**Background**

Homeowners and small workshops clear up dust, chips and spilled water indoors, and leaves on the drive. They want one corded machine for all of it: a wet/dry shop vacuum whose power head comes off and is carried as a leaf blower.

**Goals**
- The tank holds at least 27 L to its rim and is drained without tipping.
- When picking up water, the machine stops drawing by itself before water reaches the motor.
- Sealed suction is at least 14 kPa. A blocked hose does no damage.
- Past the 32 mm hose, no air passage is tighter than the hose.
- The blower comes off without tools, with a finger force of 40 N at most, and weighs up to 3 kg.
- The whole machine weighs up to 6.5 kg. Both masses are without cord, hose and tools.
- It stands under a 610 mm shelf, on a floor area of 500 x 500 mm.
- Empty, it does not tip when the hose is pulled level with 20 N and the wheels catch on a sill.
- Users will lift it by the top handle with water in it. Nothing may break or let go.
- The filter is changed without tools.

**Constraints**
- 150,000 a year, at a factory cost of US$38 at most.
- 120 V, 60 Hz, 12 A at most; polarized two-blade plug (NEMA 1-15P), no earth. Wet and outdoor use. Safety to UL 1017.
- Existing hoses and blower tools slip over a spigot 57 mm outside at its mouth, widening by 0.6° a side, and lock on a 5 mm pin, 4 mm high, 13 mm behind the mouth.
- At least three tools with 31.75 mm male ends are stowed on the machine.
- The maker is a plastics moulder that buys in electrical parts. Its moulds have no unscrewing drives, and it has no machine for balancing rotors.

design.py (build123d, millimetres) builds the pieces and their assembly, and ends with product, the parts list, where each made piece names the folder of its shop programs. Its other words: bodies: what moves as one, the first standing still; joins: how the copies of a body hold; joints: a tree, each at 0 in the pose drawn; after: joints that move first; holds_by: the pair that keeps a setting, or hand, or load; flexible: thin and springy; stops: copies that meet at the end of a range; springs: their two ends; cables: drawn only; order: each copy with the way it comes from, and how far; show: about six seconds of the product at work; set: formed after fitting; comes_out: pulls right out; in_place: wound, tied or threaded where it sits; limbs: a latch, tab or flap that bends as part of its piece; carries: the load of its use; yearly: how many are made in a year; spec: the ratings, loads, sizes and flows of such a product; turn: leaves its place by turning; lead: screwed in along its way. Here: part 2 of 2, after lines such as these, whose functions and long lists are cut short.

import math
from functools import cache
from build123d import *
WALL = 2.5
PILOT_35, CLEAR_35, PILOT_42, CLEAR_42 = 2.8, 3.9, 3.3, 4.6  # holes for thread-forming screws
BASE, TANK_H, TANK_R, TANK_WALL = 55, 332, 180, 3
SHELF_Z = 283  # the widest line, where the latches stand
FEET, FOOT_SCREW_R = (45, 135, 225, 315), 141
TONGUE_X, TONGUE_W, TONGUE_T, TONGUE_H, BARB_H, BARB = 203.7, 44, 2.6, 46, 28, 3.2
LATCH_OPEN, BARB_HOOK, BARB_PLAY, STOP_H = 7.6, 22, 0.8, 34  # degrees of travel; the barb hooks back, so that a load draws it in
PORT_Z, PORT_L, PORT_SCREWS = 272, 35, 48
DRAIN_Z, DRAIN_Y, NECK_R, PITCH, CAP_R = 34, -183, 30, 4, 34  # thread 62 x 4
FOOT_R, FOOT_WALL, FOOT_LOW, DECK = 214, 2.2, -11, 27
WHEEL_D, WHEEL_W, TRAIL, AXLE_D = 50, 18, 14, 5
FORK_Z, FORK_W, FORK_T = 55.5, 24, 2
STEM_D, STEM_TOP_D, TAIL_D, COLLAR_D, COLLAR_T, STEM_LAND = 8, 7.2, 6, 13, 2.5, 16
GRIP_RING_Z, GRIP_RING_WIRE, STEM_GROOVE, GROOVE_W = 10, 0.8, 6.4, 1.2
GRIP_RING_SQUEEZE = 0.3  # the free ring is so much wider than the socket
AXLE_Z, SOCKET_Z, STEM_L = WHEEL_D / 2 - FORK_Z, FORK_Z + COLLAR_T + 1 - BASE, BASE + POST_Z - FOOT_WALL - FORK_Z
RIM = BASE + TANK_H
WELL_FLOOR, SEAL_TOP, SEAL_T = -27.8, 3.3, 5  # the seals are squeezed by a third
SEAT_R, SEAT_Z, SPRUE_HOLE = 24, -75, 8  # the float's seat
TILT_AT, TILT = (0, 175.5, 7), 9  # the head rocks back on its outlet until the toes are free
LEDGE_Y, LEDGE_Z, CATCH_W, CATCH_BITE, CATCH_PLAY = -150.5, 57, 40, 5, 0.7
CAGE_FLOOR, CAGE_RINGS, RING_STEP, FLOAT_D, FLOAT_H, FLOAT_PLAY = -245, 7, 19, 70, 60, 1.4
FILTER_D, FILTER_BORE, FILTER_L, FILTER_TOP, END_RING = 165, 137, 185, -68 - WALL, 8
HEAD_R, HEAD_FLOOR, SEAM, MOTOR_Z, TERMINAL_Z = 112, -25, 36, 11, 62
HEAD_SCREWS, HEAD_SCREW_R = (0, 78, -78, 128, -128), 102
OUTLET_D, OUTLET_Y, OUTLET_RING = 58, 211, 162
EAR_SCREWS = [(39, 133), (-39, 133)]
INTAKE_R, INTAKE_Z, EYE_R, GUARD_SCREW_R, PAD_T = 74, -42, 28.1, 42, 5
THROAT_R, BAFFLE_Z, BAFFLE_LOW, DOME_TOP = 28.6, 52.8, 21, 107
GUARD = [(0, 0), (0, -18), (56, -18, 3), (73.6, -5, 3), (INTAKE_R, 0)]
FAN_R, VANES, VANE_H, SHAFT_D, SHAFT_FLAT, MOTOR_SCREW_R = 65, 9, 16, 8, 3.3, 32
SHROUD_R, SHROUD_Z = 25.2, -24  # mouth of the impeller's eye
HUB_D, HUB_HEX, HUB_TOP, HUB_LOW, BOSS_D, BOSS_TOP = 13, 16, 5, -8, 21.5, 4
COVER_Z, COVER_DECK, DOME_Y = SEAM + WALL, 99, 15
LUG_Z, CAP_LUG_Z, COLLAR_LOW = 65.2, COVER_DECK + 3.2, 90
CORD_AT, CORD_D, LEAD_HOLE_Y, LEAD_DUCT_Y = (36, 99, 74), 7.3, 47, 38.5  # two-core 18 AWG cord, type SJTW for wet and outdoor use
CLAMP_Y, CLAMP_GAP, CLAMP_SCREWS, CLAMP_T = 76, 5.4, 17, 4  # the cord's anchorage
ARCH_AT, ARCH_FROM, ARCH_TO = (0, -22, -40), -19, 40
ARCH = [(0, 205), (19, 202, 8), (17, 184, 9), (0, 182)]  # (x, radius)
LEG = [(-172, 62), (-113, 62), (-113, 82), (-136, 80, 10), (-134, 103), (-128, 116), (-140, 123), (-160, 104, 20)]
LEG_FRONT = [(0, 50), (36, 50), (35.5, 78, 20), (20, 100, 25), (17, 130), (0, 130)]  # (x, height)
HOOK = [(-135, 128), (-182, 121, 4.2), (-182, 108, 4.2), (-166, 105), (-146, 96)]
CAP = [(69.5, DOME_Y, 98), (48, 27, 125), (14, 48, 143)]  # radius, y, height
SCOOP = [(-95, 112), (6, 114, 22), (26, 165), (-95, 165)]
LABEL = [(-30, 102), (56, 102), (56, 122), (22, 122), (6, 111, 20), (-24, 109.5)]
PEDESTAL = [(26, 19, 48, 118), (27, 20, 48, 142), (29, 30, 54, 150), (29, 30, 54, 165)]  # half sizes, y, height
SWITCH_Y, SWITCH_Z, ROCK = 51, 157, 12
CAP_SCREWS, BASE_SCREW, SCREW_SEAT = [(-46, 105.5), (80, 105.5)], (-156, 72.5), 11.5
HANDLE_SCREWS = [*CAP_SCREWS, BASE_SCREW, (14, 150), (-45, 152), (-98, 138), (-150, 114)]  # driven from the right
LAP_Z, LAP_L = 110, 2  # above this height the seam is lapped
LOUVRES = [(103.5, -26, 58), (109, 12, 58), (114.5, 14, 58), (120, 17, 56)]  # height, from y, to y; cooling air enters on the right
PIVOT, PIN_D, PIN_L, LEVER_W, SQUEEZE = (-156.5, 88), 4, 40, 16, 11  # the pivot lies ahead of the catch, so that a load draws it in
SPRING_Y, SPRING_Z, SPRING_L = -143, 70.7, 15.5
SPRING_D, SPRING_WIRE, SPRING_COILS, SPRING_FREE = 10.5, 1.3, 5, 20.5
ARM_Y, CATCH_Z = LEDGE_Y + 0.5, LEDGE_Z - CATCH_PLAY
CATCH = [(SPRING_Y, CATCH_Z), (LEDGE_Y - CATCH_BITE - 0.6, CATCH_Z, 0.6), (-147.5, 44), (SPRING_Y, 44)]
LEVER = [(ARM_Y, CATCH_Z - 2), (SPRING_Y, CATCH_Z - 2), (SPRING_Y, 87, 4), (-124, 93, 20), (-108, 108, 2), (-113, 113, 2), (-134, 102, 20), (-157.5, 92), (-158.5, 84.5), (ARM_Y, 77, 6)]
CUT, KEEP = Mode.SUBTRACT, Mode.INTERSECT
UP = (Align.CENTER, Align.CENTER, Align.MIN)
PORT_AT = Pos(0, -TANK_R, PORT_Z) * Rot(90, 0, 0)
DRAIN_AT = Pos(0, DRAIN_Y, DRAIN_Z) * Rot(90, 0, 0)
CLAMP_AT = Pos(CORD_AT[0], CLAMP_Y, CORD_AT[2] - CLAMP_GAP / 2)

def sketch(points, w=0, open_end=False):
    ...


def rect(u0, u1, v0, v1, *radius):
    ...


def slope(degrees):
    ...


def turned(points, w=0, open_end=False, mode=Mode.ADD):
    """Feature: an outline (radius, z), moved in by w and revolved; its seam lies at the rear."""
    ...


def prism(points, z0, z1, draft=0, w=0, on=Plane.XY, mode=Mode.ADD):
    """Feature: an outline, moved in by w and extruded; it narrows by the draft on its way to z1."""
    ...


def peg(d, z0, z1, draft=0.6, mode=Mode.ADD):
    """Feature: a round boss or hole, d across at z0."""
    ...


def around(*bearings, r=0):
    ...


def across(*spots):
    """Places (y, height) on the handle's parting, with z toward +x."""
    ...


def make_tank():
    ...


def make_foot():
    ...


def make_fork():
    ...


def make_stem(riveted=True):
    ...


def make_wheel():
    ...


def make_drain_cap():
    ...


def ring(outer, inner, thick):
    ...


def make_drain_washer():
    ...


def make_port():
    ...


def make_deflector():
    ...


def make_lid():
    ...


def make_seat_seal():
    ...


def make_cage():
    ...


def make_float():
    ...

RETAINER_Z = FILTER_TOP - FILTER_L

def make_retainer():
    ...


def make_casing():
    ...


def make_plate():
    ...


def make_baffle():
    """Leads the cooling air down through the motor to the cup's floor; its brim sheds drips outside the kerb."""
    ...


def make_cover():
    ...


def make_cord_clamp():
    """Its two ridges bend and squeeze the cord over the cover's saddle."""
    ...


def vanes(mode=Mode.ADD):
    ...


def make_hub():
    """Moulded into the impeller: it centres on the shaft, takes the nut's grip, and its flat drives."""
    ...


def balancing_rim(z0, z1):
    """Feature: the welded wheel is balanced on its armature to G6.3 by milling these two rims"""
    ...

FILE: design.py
def make_impeller():
    with BuildPart() as impeller:
        peg(2 * FAN_R, 0, WALL, 0)
        peg(BOSS_D, WALL, BOSS_TOP, 1)
        peg(BOSS_D, 0, -5.5, 1)
        balancing_rim(WALL, BOSS_TOP)
        vanes()
        add(make_hub(), mode=CUT)
        peg(HUB_D, HUB_TOP, HUB_LOW, 0, CUT)
    return impeller.part


def make_shroud():
    with BuildPart() as shroud:
        turned([(FAN_R, -VANE_H), (25, -VANE_H, 2), (SHROUD_R, SHROUD_Z), (SHROUD_R + 2, SHROUD_Z), (27.4, -VANE_H - 2.4), (FAN_R, -VANE_H - 2.4)])
        balancing_rim(-VANE_H - 2.4, -VANE_H - 3.9)
        vanes(CUT)
    return shroud.part

@cache
def guard_body(w):
    with BuildPart() as body:
        turned(GUARD, w, True)
        with around(*FEET, r=GUARD_SCREW_R):
            peg(10 + 2 * w, -WALL + w, -19, -1.5, CUT)
    return body.part


def guard_slots(mode=Mode.ADD):
    with PolarLocations(0, 36):
        prism(rect(54, 69.5, -2.8, 2.8), -2, -19, -1.5, mode=mode)


def make_guard():
    with BuildPart() as guard:
        add(guard_body(0))
        add(guard_body(WALL), mode=CUT)
        guard_slots(CUT)
        with around(*FEET, r=GUARD_SCREW_R):
            peg(CLEAR_42, 0, -WALL, 0, CUT)
    return guard.part


PAD_D, PAD_HOLE, PAD_POST = 143, 20, 9


def make_pad():
    with BuildPart() as pad:
        add(ring(PAD_D, PAD_HOLE, PAD_T))
        with around(*FEET, r=GUARD_SCREW_R):
            Hole(PAD_POST / 2)
    return pad.part


@cache
def cap_cone(w):
    levels = [Wire.make_circle(r - 0.85 * w, Plane((0, y, z - 0.65 * w), x_dir=(-1, 0, 0))) for r, y, z in CAP]
    return Solid.make_loft(levels, True)


@cache
def handle_body(w):
    """The right half."""
    with BuildPart() as cap:
        add(cap_cone(w))
        split(bisect_by=Plane((0, 0, COVER_DECK + w), z_dir=(-slope(0.6), 0, 1)))
        prism(SCOOP, -1, 80, -1.2, -w, Plane.YZ, CUT)
    with BuildPart() as pedestal:
        add(Solid.make_loft([Wire.make_ellipse(a - w, b - w, Plane((0, y, z + 0.7 * w), x_dir=(-1, 0, 0))) for a, b, y, z in PEDESTAL], True))
        split(bisect_by=Plane((0, 0, SWITCH_Z - w), z_dir=(slope(0.6), 0, 1)), keep=Keep.BOTTOM)
    with BuildPart() as leg:
        prism(LEG, 0, 40, 1.5, w, Plane.YZ)
        prism(LEG_FRONT, 100, 180, 0, w, Plane.XZ, KEEP)
        peg(2 * (169 - w), 55, 130, 3, KEEP)
    arch, early = Axis(ARCH_AT, (1, 0, 0)), math.degrees(w / ARCH[0][1])
    with BuildPart() as body:
        section = (Pos(ARCH_AT) * (Plane.XZ * sketch(ARCH, w))).rotate(arch, ARCH_FROM + early)
        revolve(section, arch, ARCH_TO - ARCH_FROM - 2 * early)
        prism(HOOK, 0, 16.5 - w, 5, w, Plane.YZ)
        add([leg.part, cap.part, pedestal.part])
        split(bisect_by=Plane.YZ)
    return body.part


@cache
def handle_openings():
    """Where the shell is open toward the cover, the switch, the lever and the lug."""
    turn = math.radians(SQUEEZE)
    stop = PIVOT[0] + (SPRING_Y - PIVOT[0] + (PIVOT[1] - 62) * math.sin(turn)) / math.cos(turn)
    with BuildPart() as openings:
        with Locations((0, DOME_Y)):
            peg(99, COVER_DECK - 1, COVER_DECK + 4, 0)
        prism(rect(SWITCH_Y - 9.2, SWITCH_Y + 9.2, 150, 160), 0, 14.2, on=Plane.YZ)
        prism([(-145, 85), (-131, 89), (-105, 108), (-116, 122), (-145, 106)], 0, LEVER_W / 2 + 0.4, 1, on=Plane.YZ)
        prism(rect(ARM_Y, stop, 60, 66), 0, LEVER_W / 2 + 0.4, on=Plane.YZ)
        prism(rect(-118, -111, LUG_Z - 0.2, 78.1), 0, 9.3, on=Plane.YZ)
        split(bisect_by=Plane.YZ)
    return openings.part


def screw_wells(right):
    """Which bosses are cored from outside, and from where."""
    return (HANDLE_SCREWS, SCREW_SEAT) if right else ([*CAP_SCREWS, BASE_SCREW], SCREW_SEAT + 3)


def cap_vents(mode=Mode.ADD):
    """Level slots, lower than the sloping wall is thick, so that no drip falls straight through."""
    for z, start, end in LOUVRES:
        for y0, y1 in ((start, 33), (38, end)):
            prism(rect(y0, y1, z, z + 3.3, 1.2), 28, 80, -0.6, on=Plane.YZ, mode=mode)


@cache
def lap(right):
    """The inner half of the wall along the seam: a rebate in the right shell, a tongue on the left."""
    *limits, length = (1.2, WALL + 0.7, LAP_L + 0.2) if right else (1.35, WALL, -LAP_L)
    outer, inner = (handle_body(w).faces().sort_by(Axis.X)[0] for w in limits)
    with BuildPart() as band:
        extrude((outer - inner - handle_openings()).faces(), length, (1, 0, 0))
        split(bisect_by=Plane.XY.offset(LAP_Z))
    return band.part


def handle_shell(right):
    seat, fork, (wells, floor) = SPRING_Y + SPRING_L, SPRING_D / 2 + 0.25, screw_wells(right)
    with BuildPart() as saddle:  # open upward, since the lever lifts the spring's end as it swings
        prism(rect(seat - 7, seat - 5, 60, 82), 0, 40, -0.6, on=Plane.YZ)
        prism(rect(-fork, fork, SPRING_Z - fork, 95, fork - 0.1), -seat, -SPRING_Y, on=Plane.XZ, mode=CUT)
    with BuildPart() as room:
        add(handle_body(WALL))
        with across(*wells):
            peg(10.6, floor - WALL, 45, -0.6, CUT)
        with across(*HANDLE_SCREWS):
            peg(7.4, 0, 20, -0.6, CUT)
        with across(PIVOT):
            peg(8.6, LEVER_W / 2 + 0.4, 40, -0.6, CUT)
            for tie in (rect(-9, 0, -1.5, 1.5), rect(-0.9, 0.9, -13, 0)):  # to the front wall and the screw below
                prism(tie, LEVER_W / 2 + 1.4, 40, -0.6, mode=CUT)
        prism(rect(seat, seat + 2, 60, 82), 0, 40, -0.6, on=Plane.YZ, mode=CUT)  # the spring's seat
        add(saddle.part, mode=CUT)
        split(bisect_by=Plane.YZ)
    with BuildPart() as label:
        prism(LABEL, 0, 80, on=Plane.YZ)
        add(cap_cone(1), mode=CUT)
        add(cap_cone(-1), mode=KEEP)
        split(bisect_by=Plane.YZ.offset(25))
    with BuildPart() as shell:
        add(handle_body(0))
        with across(*CAP_SCREWS):
            peg(8.4, 0, floor, 1)
        add([room.part, handle_openings(), lap(True) if right else label.part], mode=CUT)
        if not right:
            add(lap(False))
        with across(*wells):
            peg(7.2, floor, 60, -0.6, CUT)
        with across(*HANDLE_SCREWS):
            peg((CLEAR_35 if right else PILOT_35) + 0.1, 0, 15, mode=CUT)
        with across(PIVOT):
            peg(PIN_D + 0.2, LEVER_W / 2, PIN_L / 2 + 0.5, 0.5, CUT)
            peg(PIN_D - 0.8, PIN_L / 2, PIN_L / 2 + 6, mode=CUT)
        if right:
            cap_vents(CUT)
    return shell.part


def make_right_shell():
    return handle_shell(True)


def make_left_shell():
    return handle_shell(False).mirror(Plane.YZ)


def make_lever():
    with BuildPart() as lever:
        prism(LEVER, 0, LEVER_W / 2, 0.6, on=Plane.YZ)
        prism(CATCH, 0, CATCH_W / 2, 0.6, on=Plane.YZ)
        for outline in (LEVER, CATCH):
            prism(outline, 1.4, CATCH_W / 2, -0.6, 2.1, Plane.YZ, CUT)
        prism(rect(SPRING_Y - 1, SPRING_Y + 4, SPRING_Z - 3.2, SPRING_Z + 3.2, 1), 0, 1.2, on=Plane.YZ)
        with across(PIVOT):
            peg(8.8, 0, LEVER_W / 2)
            peg(PIN_D + 0.2, 0, LEVER_W / 2, -0.6, CUT)
        mirror(about=Plane.YZ)
    return lever.part


def make_spring():
    return ring(SPRING_D, SPRING_D - 2 * SPRING_WIRE, SPRING_L)


# Bought parts
def screw(d, length, head_d, head_h, point):
    with BuildPart() as part:
        turned([(0, -length), (0.1 * d if point > d / 2 else 0.4 * d, -length), (d / 2, point - length), (d / 2, 0), (head_d / 2, 0), (head_d / 2, head_h, head_h / 2), (0, head_h)])
        with PolarLocations(0, 2, angular_range=180):
            prism(rect(-d / 2, d / 2, -0.5, 0.5), head_h, head_h / 2, mode=CUT)
    return part.part


def make_lock_nut():
    with BuildPart() as lock_nut:
        with BuildSketch():
            RegularPolygon(6.5, 6, major_radius=False)
            Circle(SHAFT_D / 2, mode=CUT)
        extrude(amount=6.8)
        turned([(SHAFT_D / 2, 6.8), (6.1, 6.8), (6.1, 9.2, 0.9), (SHAFT_D / 2, 9.2)])
    return lock_nut.part


def make_axle():
    with BuildPart() as rivet:
        turned([(0, 3), (4.35, 3, 2.9), (4.35, 0), (AXLE_D / 2, 0), (AXLE_D / 2, -FORK_W), (4.35, -FORK_W), (4.35, -FORK_W - 3, 2.9), (0, -FORK_W - 3)])
    return rivet.part

def make_grip_ring():
    """Springs out against the foot's socket and stays in the stem's groove, so that the caster can't drop out."""
    bore = STEM_D / 2 + 0.2 - (GRIP_RING_Z + FORK_Z - BASE - SOCKET_Z) * slope(0.6)
    with BuildPart() as grip_ring:
        Torus(bore + (GRIP_RING_SQUEEZE - GRIP_RING_WIRE) / 2, GRIP_RING_WIRE / 2)
        prism(rect(0, 6, -1, 1), -1, 1, mode=CUT)
    return grip_ring.part


def make_pivot_pin():
    with BuildPart() as pin:
        Cylinder(PIN_D / 2, PIN_L, align=UP)
        chamfer(pin.edges().filter_by(GeomType.CIRCLE), 0.4)
    return pin.part


def make_cord_guard():
    with BuildPart() as guard:
        turned([(CORD_D / 2, -6), (5.8, -6), (7, -WALL - 0.2), (6.1, -WALL - 0.2), (6.1, 0.2), (8.5, 0.2), (8.5, 3.5), (6.5, 6), (4.6, 50), (CORD_D / 2, 50)])
    return guard.part


def make_motor():
    with BuildPart() as motor:
        turned([(6.1, -3), (13, -3), (13, 0), (42, 0), (42, 50), (26, 54), (24, 70), (13, 76), (6.1, 76)])
        with PolarLocations(0, 4):  # air passes the windings and leaves by the lower bracket's windows
            prism(rect(27, 36, -12, 12), 3, 56, mode=CUT)
            prism(rect(27, 43, -12, 12), 3, 12, mode=CUT)
        with Locations((0, 0, 61)):  # brush holders
            Box(78, 14, 14)
        with Locations((-10, 28, TERMINAL_Z), (10, 28, TERMINAL_Z)):  # blade terminals
            Box(6.3, 14, 0.8)
        Hole(6.1)
        with around(*FEET, r=MOTOR_SCREW_R):
            peg(4, 0, 10, 0, CUT)
    return motor.part

def make_armature():
    shoulder, thread_from = HUB_TOP - MOTOR_Z, HUB_LOW + 1 - MOTOR_Z
    with BuildPart() as armature:
        peg(12, shoulder, 82, 0)
        peg(SHAFT_D - 0.02, shoulder, thread_from, 0)  # ground seat for the hub
        peg(SHAFT_D, thread_from, thread_from - 15, 0)
        prism(rect(SHAFT_FLAT, 5, -5, 5), shoulder, thread_from - 15, mode=CUT)
        peg(22, 81, 90, 0)  # cooling fan, which blows down into the motor
        with Locations(*[Rot(0, 0, 40 * k) * Pos(18, 0, 85.5) * Rot(-35, 0, 0) for k in range(9)]):
            Box(18, 11, 1.2)
    return armature.part


def make_switch():
    with BuildPart() as switch:
        with BuildSketch():
            SlotOverall(52, 28)
        extrude(amount=3)
        prism(rect(-14, 14, -9, 9), 0, -20)
        prism(rect(-15.5, 15.5, -10.5, 10.5), -WALL - 0.3, -5)  # catches behind the panel
        with BuildSketch(Plane.XY.offset(0.8)):
            SlotOverall(45, 21)
        extrude(amount=3, mode=CUT)
        with GridLocations(14, 0, 2, 1):
            prism(rect(-0.4, 0.4, -3.15, 3.15), -20, -28)
    return switch.part


def make_rocker():
    dip = 22 * slope(ROCK / 2)
    with BuildPart() as rocker:
        prism([(0, 0), (22, dip), (22, dip + 4), (0, 5.2, 80), (-22, dip + 4), (-22, dip)], -10, 10, on=Plane.XZ)
        prism(rect(-21.5, 21.5, -10, 10, 9.5), 0, 9, mode=KEEP)
    return rocker.part


def make_plug():  # NEMA 1-15P
    with BuildPart() as plug:
        prism([(-12, 0, 2), (12, 0, 2), (10, -22), (4.5, -38), (-4.5, -38), (-10, -22)], 0, 15)
        for x, wide in ((-6.35, 6.35), (6.35, 7.9)):
            prism(rect(x - 0.75, x + 0.75, 0, 16.5), 7.5 - wide / 2, 7.5 + wide / 2)
    return plug.part


def make_pleats():
    with BuildPart() as pleats:
        for r, mode in ((FILTER_D / 2 - 1, Mode.ADD), (FILTER_D / 2 - 3, CUT)):
            with BuildSketch():
                Polygon(*[Vector(r - 9 * (k % 2), 0).rotate(Axis.Z, 4.5 * k) for k in range(80)], align=None)
            extrude(amount=FILTER_L - 2 * END_RING, mode=mode)
    return pleats.part


def spun(bearing):
    return Rot(0, 0, bearing - 90)


TANK_AT, LID_AT, FLIP = Pos(0, 0, BASE), Pos(0, 0, RIM), Rot(180, 0, 0)
STEMS = [spun(a) * Pos(FOOT_R, 0, FORK_Z) for a in FEET]
AXLES = [at * Pos(TRAIL, 0, AXLE_Z) * Rot(90, 0, 0) for at in STEMS]
CORD = LID_AT * Pos(CORD_AT) * Rot(-90, 0, 0)
SWITCH_AT = LID_AT * Pos(0, SWITCH_Y, SWITCH_Z)
PLUG_AT = Pos(110, 330, 0)

if __name__ == "__main__":
    foot, fork, stem, wheel, axle = make_foot(), make_fork(), make_stem(), make_wheel(), make_axle()
    grip_ring, end_ring = make_grip_ring(), ring(FILTER_D, FILTER_BORE, END_RING)
    screw_m4 = screw(4, 10, 8, 3.1, 0.5)
    screw_42, long_42 = (screw(4.2, length, 8, 3.5, 3.4) for length in (16, 19))
    short_35, screw_35, long_35 = (screw(3.5, length, 6.6, 2.9, 2.8) for length in (13, 19, 25))
    assembly = Compound(children=[
        TANK_AT * make_tank(),  # Tank-1
        *[TANK_AT * spun(a) * Pos(FOOT_R, 0) * foot for a in FEET],  # Foot
        *[TANK_AT * spun(a) * Pos(FOOT_SCREW_R, 0, -FOOT_WALL) * FLIP * screw_42 for a in FEET],  # Foot screw
        *[at * stem for at in STEMS],  # Caster stem
        *[at * Pos(0, 0, GRIP_RING_Z) * grip_ring for at in STEMS],  # Grip ring
        *[at * fork for at in STEMS],  # Caster fork
        *[at * wheel for at in AXLES],  # Wheel
        *[at * Pos(0, 0, FORK_W / 2) * axle for at in AXLES],  # Axle rivet
        TANK_AT * DRAIN_AT * make_drain_cap(),  # Drain cap-1
        TANK_AT * DRAIN_AT * Pos(0, 0, -0.2) * make_drain_washer(),  # Drain washer-1
        TANK_AT * PORT_AT * make_port(),  # Suction port-1
        TANK_AT * PORT_AT * make_deflector(),  # Deflector-1
        *[TANK_AT * PORT_AT * at * Pos(0, 0, -8.5) * FLIP * screw_35 for at in GridLocations(PORT_SCREWS, PORT_SCREWS, 2, 2)],  # Port screw
        LID_AT * make_lid(),  # Lid-1
        LID_AT * Pos(0, 0, SEAL_TOP - SEAL_T) * ring(365.7, 353.7, SEAL_T),  # Lid seal-1
        LID_AT * Pos(0, 0, WELL_FLOOR) * make_seat_seal(),  # Seat seal-1
        LID_AT * make_cage(),  # Cage-1
        LID_AT * Pos(0, 0, CAGE_FLOOR) * make_float(),  # Float-1
        LID_AT * Pos(0, 0, FILTER_TOP - FILTER_L + END_RING) * make_pleats(),  # Filter pleats-1
        *[LID_AT * Pos(0, 0, z) * end_ring for z in (FILTER_TOP - END_RING, FILTER_TOP - FILTER_L)],  # Filter end ring
        LID_AT * Pos(0, 0, RETAINER_Z) * make_retainer(),  # Retainer-1
        LID_AT * make_casing(),  # Fan casing-1
        LID_AT * make_plate(),  # Motor plate-1
        LID_AT * make_baffle(),  # Motor baffle-1
        LID_AT * make_cover(),  # Motor cover-1
        *[LID_AT * spun(a) * Pos(HEAD_SCREW_R, 0, SEAM - WALL) * FLIP * long_42 for a in HEAD_SCREWS],  # Casing screw
        *[LID_AT * Pos(x, y, SEAM - WALL) * FLIP * long_42 for x, y in EAR_SCREWS],  # Casing screw
        LID_AT * Pos(0, 0, MOTOR_Z) * make_motor(),  # Motor-1
        LID_AT * Pos(0, 0, MOTOR_Z) * make_armature(),  # Armature-1
        *[LID_AT * spun(a) * Pos(MOTOR_SCREW_R, 0, MOTOR_Z - 3.5) * ring(9, 4.3, 0.5) for a in FEET],  # Spring washer
        *[LID_AT * spun(a) * Pos(MOTOR_SCREW_R, 0, MOTOR_Z - 3.5) * FLIP * screw_m4 for a in FEET],  # Motor screw
        LID_AT * make_hub(),  # Impeller hub-1
        LID_AT * make_impeller(),  # Impeller-1
        LID_AT * make_shroud(),  # Impeller shroud-1
        LID_AT * Pos(0, 0, HUB_LOW - 1.6) * ring(16, 8.4, 1.6),  # Impeller washer-1
        LID_AT * Pos(0, 0, HUB_LOW - 1.6) * FLIP * make_lock_nut(),  # Impeller nut-1
        LID_AT * Pos(0, 0, INTAKE_Z) * make_pad(),  # Intake pad-1
        LID_AT * Pos(0, 0, INTAKE_Z) * make_guard(),  # Intake guard-1
        *[LID_AT * spun(a) * Pos(GUARD_SCREW_R, 0, INTAKE_Z - WALL) * FLIP * screw_42 for a in FEET],  # Guard screw
        LID_AT * make_left_shell(),  # Left handle shell-1
        LID_AT * make_right_shell(),  # Right handle shell-1
        *[LID_AT * Pos(SCREW_SEAT, y, z) * Rot(0, 90, 0) * long_35 for y, z in HANDLE_SCREWS],  # Handle screw
        LID_AT * make_lever(),  # Release lever-1
        LID_AT * Pos(-PIN_L / 2, *PIVOT) * Rot(0, 90, 0) * make_pivot_pin(),  # Lever pin-1
        LID_AT * Pos(0, SPRING_Y, SPRING_Z) * Rot(-90, 0, 0) * make_spring(),  # Lever spring-1
        SWITCH_AT * make_switch(),  # Switch-1
        SWITCH_AT * Pos(0, 0, 0.8) * Rot(0, -ROCK / 2, 0) * make_rocker(),  # Switch rocker-1
        CORD * make_cord_guard(),  # Cord guard-1
        LID_AT * CLAMP_AT * make_cord_clamp(),  # Cord clamp-1
        *[LID_AT * CLAMP_AT * at * Pos(0, 0, -CLAMP_T) * FLIP * short_35 for at in GridLocations(CLAMP_SCREWS, 0, 2, 1)],  # Clamp screw
        PLUG_AT * make_plug(),  # Plug-1
    ])


def copies(name, count):
    return [f"{name}-{k + 1}" for k in range(count)]


def moulded(folder, material="PP", finish="#2b2d30 plastic", **more):
    return {"folder": folder, "material": material, "finish": finish, **more}


def put(names, way, travel):
    return {"put": [names] if isinstance(names, str) else names, "from": way, "travel": travel}


def point(at, *local):
    return list((at * Pos(*local)).position)


def axis(at):
    return list(Plane(at).z_dir)


ABOVE, BELOW, LEFT, RIGHT, FRONT, REAR = [0, 0, 1], [0, 0, -1], [-1, 0, 0], [1, 0, 0], [0, -1, 0], [0, 1, 0]
GREY = "#b9bcc0 plastic"
MOTOR = "universal motor 120 V 1000 W, double insulated, with cooling fan, thermal cutout and shaft seal for 26000 rpm"
SWITCH, CARTRIDGE = "oval rocker switch 125 V 16 A", "pleated cartridge filter 165 x 185"
FLOAT_LIFT, CASTERS = SEAT_Z - CAGE_FLOOR - FLOAT_H, range(1, 5)
HEAD = ["Fan casing-1", "Motor plate-1", "Motor baffle-1", "Motor cover-1", "Motor-1", "Intake pad-1", "Intake guard-1", "Left handle shell-1", "Right handle shell-1",
        "Lever spring-1", "Lever pin-1", "Switch-1", "Cord guard-1", "Cord clamp-1", *copies("Clamp screw", 2), *copies("Spring washer", 4),
        *copies("Casing screw", 7), *copies("Motor screw", 4), *copies("Guard screw", 4), *copies("Handle screw", 7)]
CORD_END, TILT_AXIS = point(LID_AT, CORD_AT[0], CLAMP_Y - 8, CORD_AT[2]), point(LID_AT, *TILT_AT)

product = {
    "name": "Wet/dry shop vacuum with detachable blower, 8 gallon",
    "yearly": 150000,
    "pieces": {
        "Tank": moulded("tank", finish=GREY),
        "Foot": moulded("foot"),
        "Caster stem": {"folder": "caster_stem", "material": "cold-heading steel C10C", "finish": "zinc steel", "set": True},
        "Caster fork": {"folder": "caster_fork", "material": "steel DC01", "finish": "zinc steel"},
        "Wheel": moulded("wheel"),
        "Drain cap": moulded("drain_cap"),
        "Drain washer": {"folder": "drain_washer", "material": "rubber EPDM", "finish": "black rubber"},
        "Suction port": moulded("suction_port"),
        "Deflector": moulded("deflector"),
        "Lid": moulded("lid", "PP-GF30", "#55595e plastic"),
        "Seat seal": {"folder": "seat_seal", "material": "foam", "finish": "black rubber"},
        "Cage": moulded("cage"),
        "Float": moulded("float", finish=GREY),
        "Retainer": moulded("retainer"),
        "Fan casing": moulded("fan_casing", "PP V0", GREY),
        "Motor plate": moulded("motor_plate", "PBT-GF30 V0", GREY),
        "Motor cover": moulded("motor_cover", "PP V0", GREY),
        "Motor baffle": moulded("motor_baffle", "PP V0"),
        "Cord clamp": moulded("cord_clamp", "PA6-GF30"),
        "Impeller hub": {"folder": "impeller_hub", "material": "sintered stainless steel", "finish": "steel"},
        "Impeller": moulded("impeller", "PA6-GF30"),
        "Impeller shroud": moulded("impeller_shroud", "PA6-GF30"),
        "Intake pad": {"folder": "intake_pad", "material": "foam", "finish": "dark grey plastic"},
        "Intake guard": moulded("intake_guard"),
        "Left handle shell": moulded("left_shell", "PBT-GF30 V0", GREY),
        "Right handle shell": moulded("right_shell", "PBT-GF30 V0", GREY),
        "Release lever": moulded("release_lever", "acetal (POM)"),
        "Lever spring": {"folder": "lever_spring", "material": "spring steel", "finish": "steel"},
        "Foot screw": {"bought": "TAPPING 4.2x16"},
        "Casing screw": {"bought": "TAPPING 4.2x19"},
        "Guard screw": {"bought": "TAPPING 4.2x16", "material": "stainless steel 304"},
        "Port screw": {"bought": "TAPPING 3.5x19", "material": "stainless steel 304"},
        "Handle screw": {"bought": "TAPPING 3.5x25"},
        "Motor screw": {"bought": "ISO7045 M4x10", "material": "stainless steel 304"},
        "Spring washer": {"bought": "DIN137 M4", "material": "stainless spring steel 301"},
        "Clamp screw": {"bought": "TAPPING 3.5x13"},
        "Lever pin": {"bought": "ISO2338 4x40", "material": "stainless steel 304"},
        "Grip ring": {"bought": "wire snap ring 0.8 mm for an 8 mm caster stem", "material": "stainless spring steel 301", "finish": "steel", "flexible": True},
        "Axle rivet": {"bought": "RIVET 5x24"},  # named by its grip and drawn as set; the blank is 31 long
        "Impeller washer": {"bought": "ISO7089 M8", "material": "stainless steel 304"},
        "Impeller nut": {"bought": "ISO7040 M8", "material": "stainless steel 304"},
        "Cord guard": {"bought": "cord guard with grommet for a 12 mm hole", "material": "rubber", "finish": "black rubber", "grams": 5},
        "Lid seal": {"bought": "foam rubber cord 6 x 5, joined to a ring", "material": "foam", "finish": "black rubber", "grams": 6},
        "Filter pleats": {"bought": CARTRIDGE, "material": "paper", "finish": "white plastic", "grams": 120},
        "Filter end ring": {"bought": CARTRIDGE, "material": "foam", "finish": "black rubber", "grams": 30},
        "Motor": {"bought": MOTOR, "material": "steel", "finish": "zinc steel", "grams": 1150,
                  "threads": [{"male": False, "d": 4, "pitch": 0.7, "from": point(spun(a), MOTOR_SCREW_R, 0, 0), "to": point(spun(a), MOTOR_SCREW_R, 0, 10)} for a in FEET]},
        "Armature": {"bought": MOTOR, "material": "steel", "finish": "steel", "grams": 120,
                     "threads": [{"male": True, "d": SHAFT_D, "pitch": 1.25, "from": [0, 0, HUB_LOW + 1 - MOTOR_Z], "to": [0, 0, HUB_LOW - 14 - MOTOR_Z]}]},
        "Switch": {"bought": SWITCH, "material": "PA6", "finish": "black plastic", "grams": 12},
        "Switch rocker": {"bought": SWITCH, "material": "PA6", "finish": "#c0281e plastic", "grams": 3},
        "Plug": {"bought": "polarized plug NEMA 1-15P 125 V 15 A", "material": "PVC", "finish": "black plastic", "grams": 25},
    },
    "bodies": {
        "frame": ["Tank-1"],
        "lid": ["Lid-1", "Lid seal-1", "Seat seal-1", "Cage-1", "Filter pleats-1", *copies("Filter end ring", 2)],  # the cartridge slides off once the retainer is out
        "head": HEAD,
        "rotor": ["Armature-1", "Impeller hub-1", "Impeller-1", "Impeller shroud-1", "Impeller washer-1", "Impeller nut-1"],
        "lever": ["Release lever-1"],
        "rocker": ["Switch rocker-1"],
        "float": ["Float-1"],
        "retainer": ["Retainer-1"],
        "cap": ["Drain cap-1", "Drain washer-1"],
        **{f"fork {k}": [f"Caster fork-{k}", f"Caster stem-{k}", f"Axle rivet-{k}"] for k in CASTERS},
        **{f"wheel {k}": [f"Wheel-{k}"] for k in CASTERS},
    },
    "joins": [
        *[[f"Caster stem-{k}", f"Caster fork-{k}", "stake"] for k in CASTERS], *[[f"Grip ring-{k}", f"Foot-{k}", "press"] for k in CASTERS],
        ["Cage-1", "Lid-1", "snap"], ["Lid seal-1", "Lid-1", "press"], ["Seat seal-1", "Lid-1", "press"],  # the seals are pinched in their grooves
        ["Impeller-1", "Impeller hub-1", "overmould"], ["Impeller shroud-1", "Impeller-1", "weld"], ["Drain washer-1", "Drain cap-1", "press"], ["Cord guard-1", "Motor cover-1", "press"],
    ],
    "limbs": [{"name": name, "of": "Tank-1", "box": [[min(x * 202, x * 212), -23, SHELF_Z + 0.5], [max(x * 202, x * 212), 23, TANK_H]],
               "at": [x * (TONGUE_X + TONGUE_T / 2), 0, BASE + SHELF_Z], "axis": [0, -x, 0], "range": [0, LATCH_OPEN]} for name, x in (("left latch", -1), ("right latch", 1))],
    "joints": [  # lid and blower are latched when down; a hand carries them only once they are freed
        {"name": "lid", "type": "slide", "on": "frame", "moves": "lid", "at": [0, 0, RIM], "axis": ABOVE, "range": [0, 300], "comes_out": True, "holds_by": "hand",
         "after": {"left latch": LATCH_OPEN, "right latch": LATCH_OPEN}},
        {"name": "blower", "type": "turn-slide", "on": "lid", "moves": "head", "at": TILT_AXIS, "axis": ABOVE, "about": LEFT, "range": {"turn": [0, TILT], "slide": [0, 160]},
         "comes_out": True, "holds_by": "hand", "after": {"release": SQUEEZE, "blower.turn": TILT}},
        {"name": "release", "type": "hinge", "on": "head", "moves": "lever", "at": point(LID_AT, 0, *PIVOT), "axis": RIGHT, "range": [0, SQUEEZE]},
        {"name": "switch", "type": "hinge", "on": "head", "moves": "rocker", "at": point(SWITCH_AT, 0, 0, 0.8), "axis": REAR, "range": [0, ROCK], "holds_by": ["Switch-1", "Switch rocker-1"]},
        {"name": "fan", "type": "hinge", "on": "head", "moves": "rotor", "at": [0, 0, RIM], "axis": BELOW},  # this way of turning tightens its nut
        {"name": "float", "type": "slide", "on": "lid", "moves": "float", "at": [0, 0, RIM + CAGE_FLOOR], "axis": ABOVE, "range": [0, FLOAT_LIFT], "holds_by": "load"},
        {"name": "retainer", "type": "hinge", "on": "lid", "moves": "retainer", "at": [0, 0, RIM + RETAINER_Z], "axis": BELOW, "range": [0, 90],
         "holds_by": ["Filter end ring-2", "Retainer-1"]},  # a bayonet: at 90 it also pulls out downward
        {"name": "drain", "type": "screw", "on": "frame", "moves": "cap", "at": point(TANK_AT * DRAIN_AT, 0, 0, 0), "axis": FRONT, "pitch": PITCH, "range": [0, 1080], "comes_out": True,
         "holds_by": ["Drain washer-1", "Tank-1"]},
        *[{"name": f"swivel {k}", "type": "hinge", "on": "frame", "moves": f"fork {k}", "at": point(at, 0, 0, 0), "axis": ABOVE} for k, at in zip(CASTERS, STEMS)],
        *[{"name": f"wheel {k}", "type": "hinge", "on": f"fork {k}", "moves": f"wheel {k}", "at": point(at, 0, 0, 0), "axis": axis(at)} for k, at in zip(CASTERS, AXLES)],
    ],
    "stops": [
        {"joint": "release", "at": 0, "between": ["Release lever-1", "Left handle shell-1"]},
        {"joint": "release", "at": SQUEEZE, "between": ["Release lever-1", "Left handle shell-1"]},
        {"joint": "blower.turn", "at": 0, "between": ["Fan casing-1", "Lid-1"]},
        {"joint": "float", "at": 0, "between": ["Float-1", "Cage-1"]},
        {"joint": "float", "at": FLOAT_LIFT, "between": ["Float-1", "Lid-1"]},
        {"joint": "retainer", "at": 0, "between": ["Retainer-1", "Cage-1"]},
    ],
    "springs": [{"copy": "Lever spring-1", "from": ["lever", point(LID_AT, 0, SPRING_Y, SPRING_Z)], "to": ["head", point(LID_AT, 0, SPRING_Y + SPRING_L, SPRING_Z)]}],
    "cables": [  # the cord is some metres long and is wound on the handle's hooks; only its ends are drawn
        {"d": CORD_D, "finish": "black rubber", "through": [["frame", point(PLUG_AT, 0, -38, 7.5), FRONT], ["frame", [85, 250, 60], [-0.1, -0.3, 1]], ["frame", [72, 235, 380], ABOVE],
                                                       ["head", point(CORD, 0, 0, 52), FRONT], ["head", point(CORD, 0, 0, 0), FRONT], ["head", CORD_END, FRONT]]},
        {"d": 2.6, "finish": "black plastic", "through": [["head", CORD_END, FRONT], ["head", point(LID_AT, 18, 54, 85), [-1, -0.6, 0.8]], ["head", point(LID_AT, 1.6, LEAD_HOLE_Y, DOME_TOP), ABOVE], ["head", point(SWITCH_AT, 7, 0, -28), ABOVE]]},
        {"d": 2.6, "finish": "black plastic", "through": [["head", point(SWITCH_AT, -7, 0, -28), BELOW], ["head", point(LID_AT, -1.6, LEAD_HOLE_Y, DOME_TOP), BELOW],
                                                          ["head", point(LID_AT, -1.6, LEAD_DUCT_Y, 89), BELOW], ["head", point(LID_AT, -10, 35, MOTOR_Z + TERMINAL_Z), [-1, -1, -1]]]},
        {"d": 2.6, "finish": "white plastic", "through": [["head", CORD_END, FRONT], ["head", point(LID_AT, 12, 44, 98), [-1, -0.7, 0.3]],
                                                          ["head", point(LID_AT, 1.6, LEAD_DUCT_Y, 89), BELOW], ["head", point(LID_AT, 10, 35, MOTOR_Z + TERMINAL_Z), [1, -1, -1]]]},
    ],

    "order": [
        put("Tank-1", ABOVE, 10),
        put("Suction port-1", FRONT, 30), {"put": ["Deflector-1"], "path": [[0, 30, 0], [0, 0, 110]]},
        {"put": copies("Port screw", 4), "path": [[0, 90, 0], [0, 0, 110]]},
        {"group": "cap", "steps": [put("Drain cap-1", FRONT, 10), put("Drain washer-1", REAR, 20)]},
        {**put("@cap", FRONT, 14), "lead": PITCH, "at": point(TANK_AT * DRAIN_AT, 0, 0, 0)},
        *[step for k, at in zip(CASTERS, AXLES) for step in (
            {"group": f"caster {k}", "steps": [put(f"Caster stem-{k}", ABOVE, 10), put(f"Caster fork-{k}", BELOW, 15), {"put": [f"Grip ring-{k}"], "in_place": "opened"},
                                               put(f"Wheel-{k}", BELOW, 50), put(f"Axle rivet-{k}", axis(at), 35)]},
            put(f"Foot-{k}", BELOW, 60), put(f"Foot screw-{k}", BELOW, 30), put(f"@caster {k}", BELOW, 60))],
        {"group": "lid", "steps": [
            put("Lid-1", ABOVE, 10), put("Lid seal-1", BELOW, 30), put("Seat seal-1", ABOVE, 110),
            {"group": "cage", "steps": [put("Cage-1", ABOVE, 10), put("Float-1", ABOVE, 180)]}, put("@cage", BELOW, 30),
            put(["Filter pleats-1", *copies("Filter end ring", 2)], BELOW, 190),
            {**put("Retainer-1", BELOW, 30), "turn": {"at": [0, 0, RIM], "axis": BELOW, "angle": 90}}]},
        put("@lid", ABOVE, 280),
        {"group": "head", "steps": [
            put("Motor plate-1", ABOVE, 10), put(["Motor-1", "Armature-1"], ABOVE, 70), put(copies("Spring washer", 4), BELOW, 10), put(copies("Motor screw", 4), BELOW, 20),
            {"group": "impeller", "steps": [put("Impeller hub-1", ABOVE, 10), put("Impeller-1", ABOVE, 20), put("Impeller shroud-1", BELOW, 10)]}, put("@impeller", BELOW, 30),
            put("Impeller washer-1", BELOW, 30), put("Impeller nut-1", BELOW, 30), put("Motor baffle-1", ABOVE, 90),
            {"group": "cover", "steps": [put("Motor cover-1", ABOVE, 10), put("Cord guard-1", REAR, 20), put("Cord clamp-1", BELOW, 50), put(copies("Clamp screw", 2), BELOW, 50)]}, put("@cover", ABOVE, 90),
            put("Fan casing-1", BELOW, 90), put(copies("Casing screw", 7), BELOW, 80),
            put("Intake pad-1", BELOW, 20), put("Intake guard-1", BELOW, 20), put(copies("Guard screw", 4), BELOW, 35),
            put("Left handle shell-1", LEFT, 90), put("Lever pin-1", RIGHT, 50),
            {"group": "lever", "steps": [put("Release lever-1", ABOVE, 10), put("Lever spring-1", REAR, 10)]}, put("@lever", RIGHT, 50),
            put(["Switch-1", "Switch rocker-1"], RIGHT, 50), put("Right handle shell-1", RIGHT, 90), put(copies("Handle screw", 7), RIGHT, 60)]},
        {**put("@head", ABOVE, 160), "turn": {"at": TILT_AXIS, "axis": LEFT, "angle": TILT}},  # on the way the ledge swings the sprung lever back by its ramp
        put("Plug-1", ABOVE, 20),  # it comes moulded on the cord, which is fitted with its guard
    ],

    "show": [
        {"move": {"switch": ROCK}, "seconds": 0.4},
        {"move": {"fan": 1440, "float": FLOAT_LIFT, **{f"swivel {k}": 360 for k in CASTERS}}, "seconds": 1.4, "steady": True},
        {"move": {"switch": 0, "float": 0, "release": SQUEEZE}, "seconds": 0.5},
        {"move": {"blower.turn": TILT}, "seconds": 0.4},
        {"move": {"blower.slide": 160}, "seconds": 0.8},
        {"move": {"blower.slide": 0}, "seconds": 0.7},
        {"move": {"blower.turn": 0}, "seconds": 0.3},
        {"move": {"release": 0, "left latch": LATCH_OPEN, "right latch": LATCH_OPEN}, "seconds": 0.4},
        {"move": {"lid": 280, "drain": 1080}, "seconds": 1.4},
    ],
    "carries": [{"on": ["Tank-1"], "newtons": 300}],
    "spec": {
        "volts": 120, "watts": 1000, "size": [448, None, 553],
        "flows": [  # one stream: the cartridge's paper and the open-cell pad lie between these three passages
            {"of": "air", "bar": 0.14, "in": point(TANK_AT * PORT_AT, 0, 0, PORT_L - 3), "out": [0, -100, RIM - 170], "bore": 32},
            {"of": "air", "bar": 0.14, "in": [20, -45, RIM - 150], "out": [0, -30, RIM + INTAKE_Z - 7], "open": {"float": 0}, "shut": {"float": FLOAT_LIFT}, "bore": 32},
            {"of": "air", "bar": 0.14, "in": [8, -20, RIM + HEAD_FLOOR - 6], "out": [0, OUTLET_Y - 19, RIM + SEAM], "bore": 32}],
        "loads": [{"joint": "release", "newtons": 45},  # the two shells share the 234 N of a vacuum that is as full as its float lets it get
                  *[{"on": f"{side} handle shell-1", "newtons": 117, "way": ABOVE, "at": [x, -45, RIM + 142]} for side, x in (("Left", -5), ("Right", 5))]],
    },
}
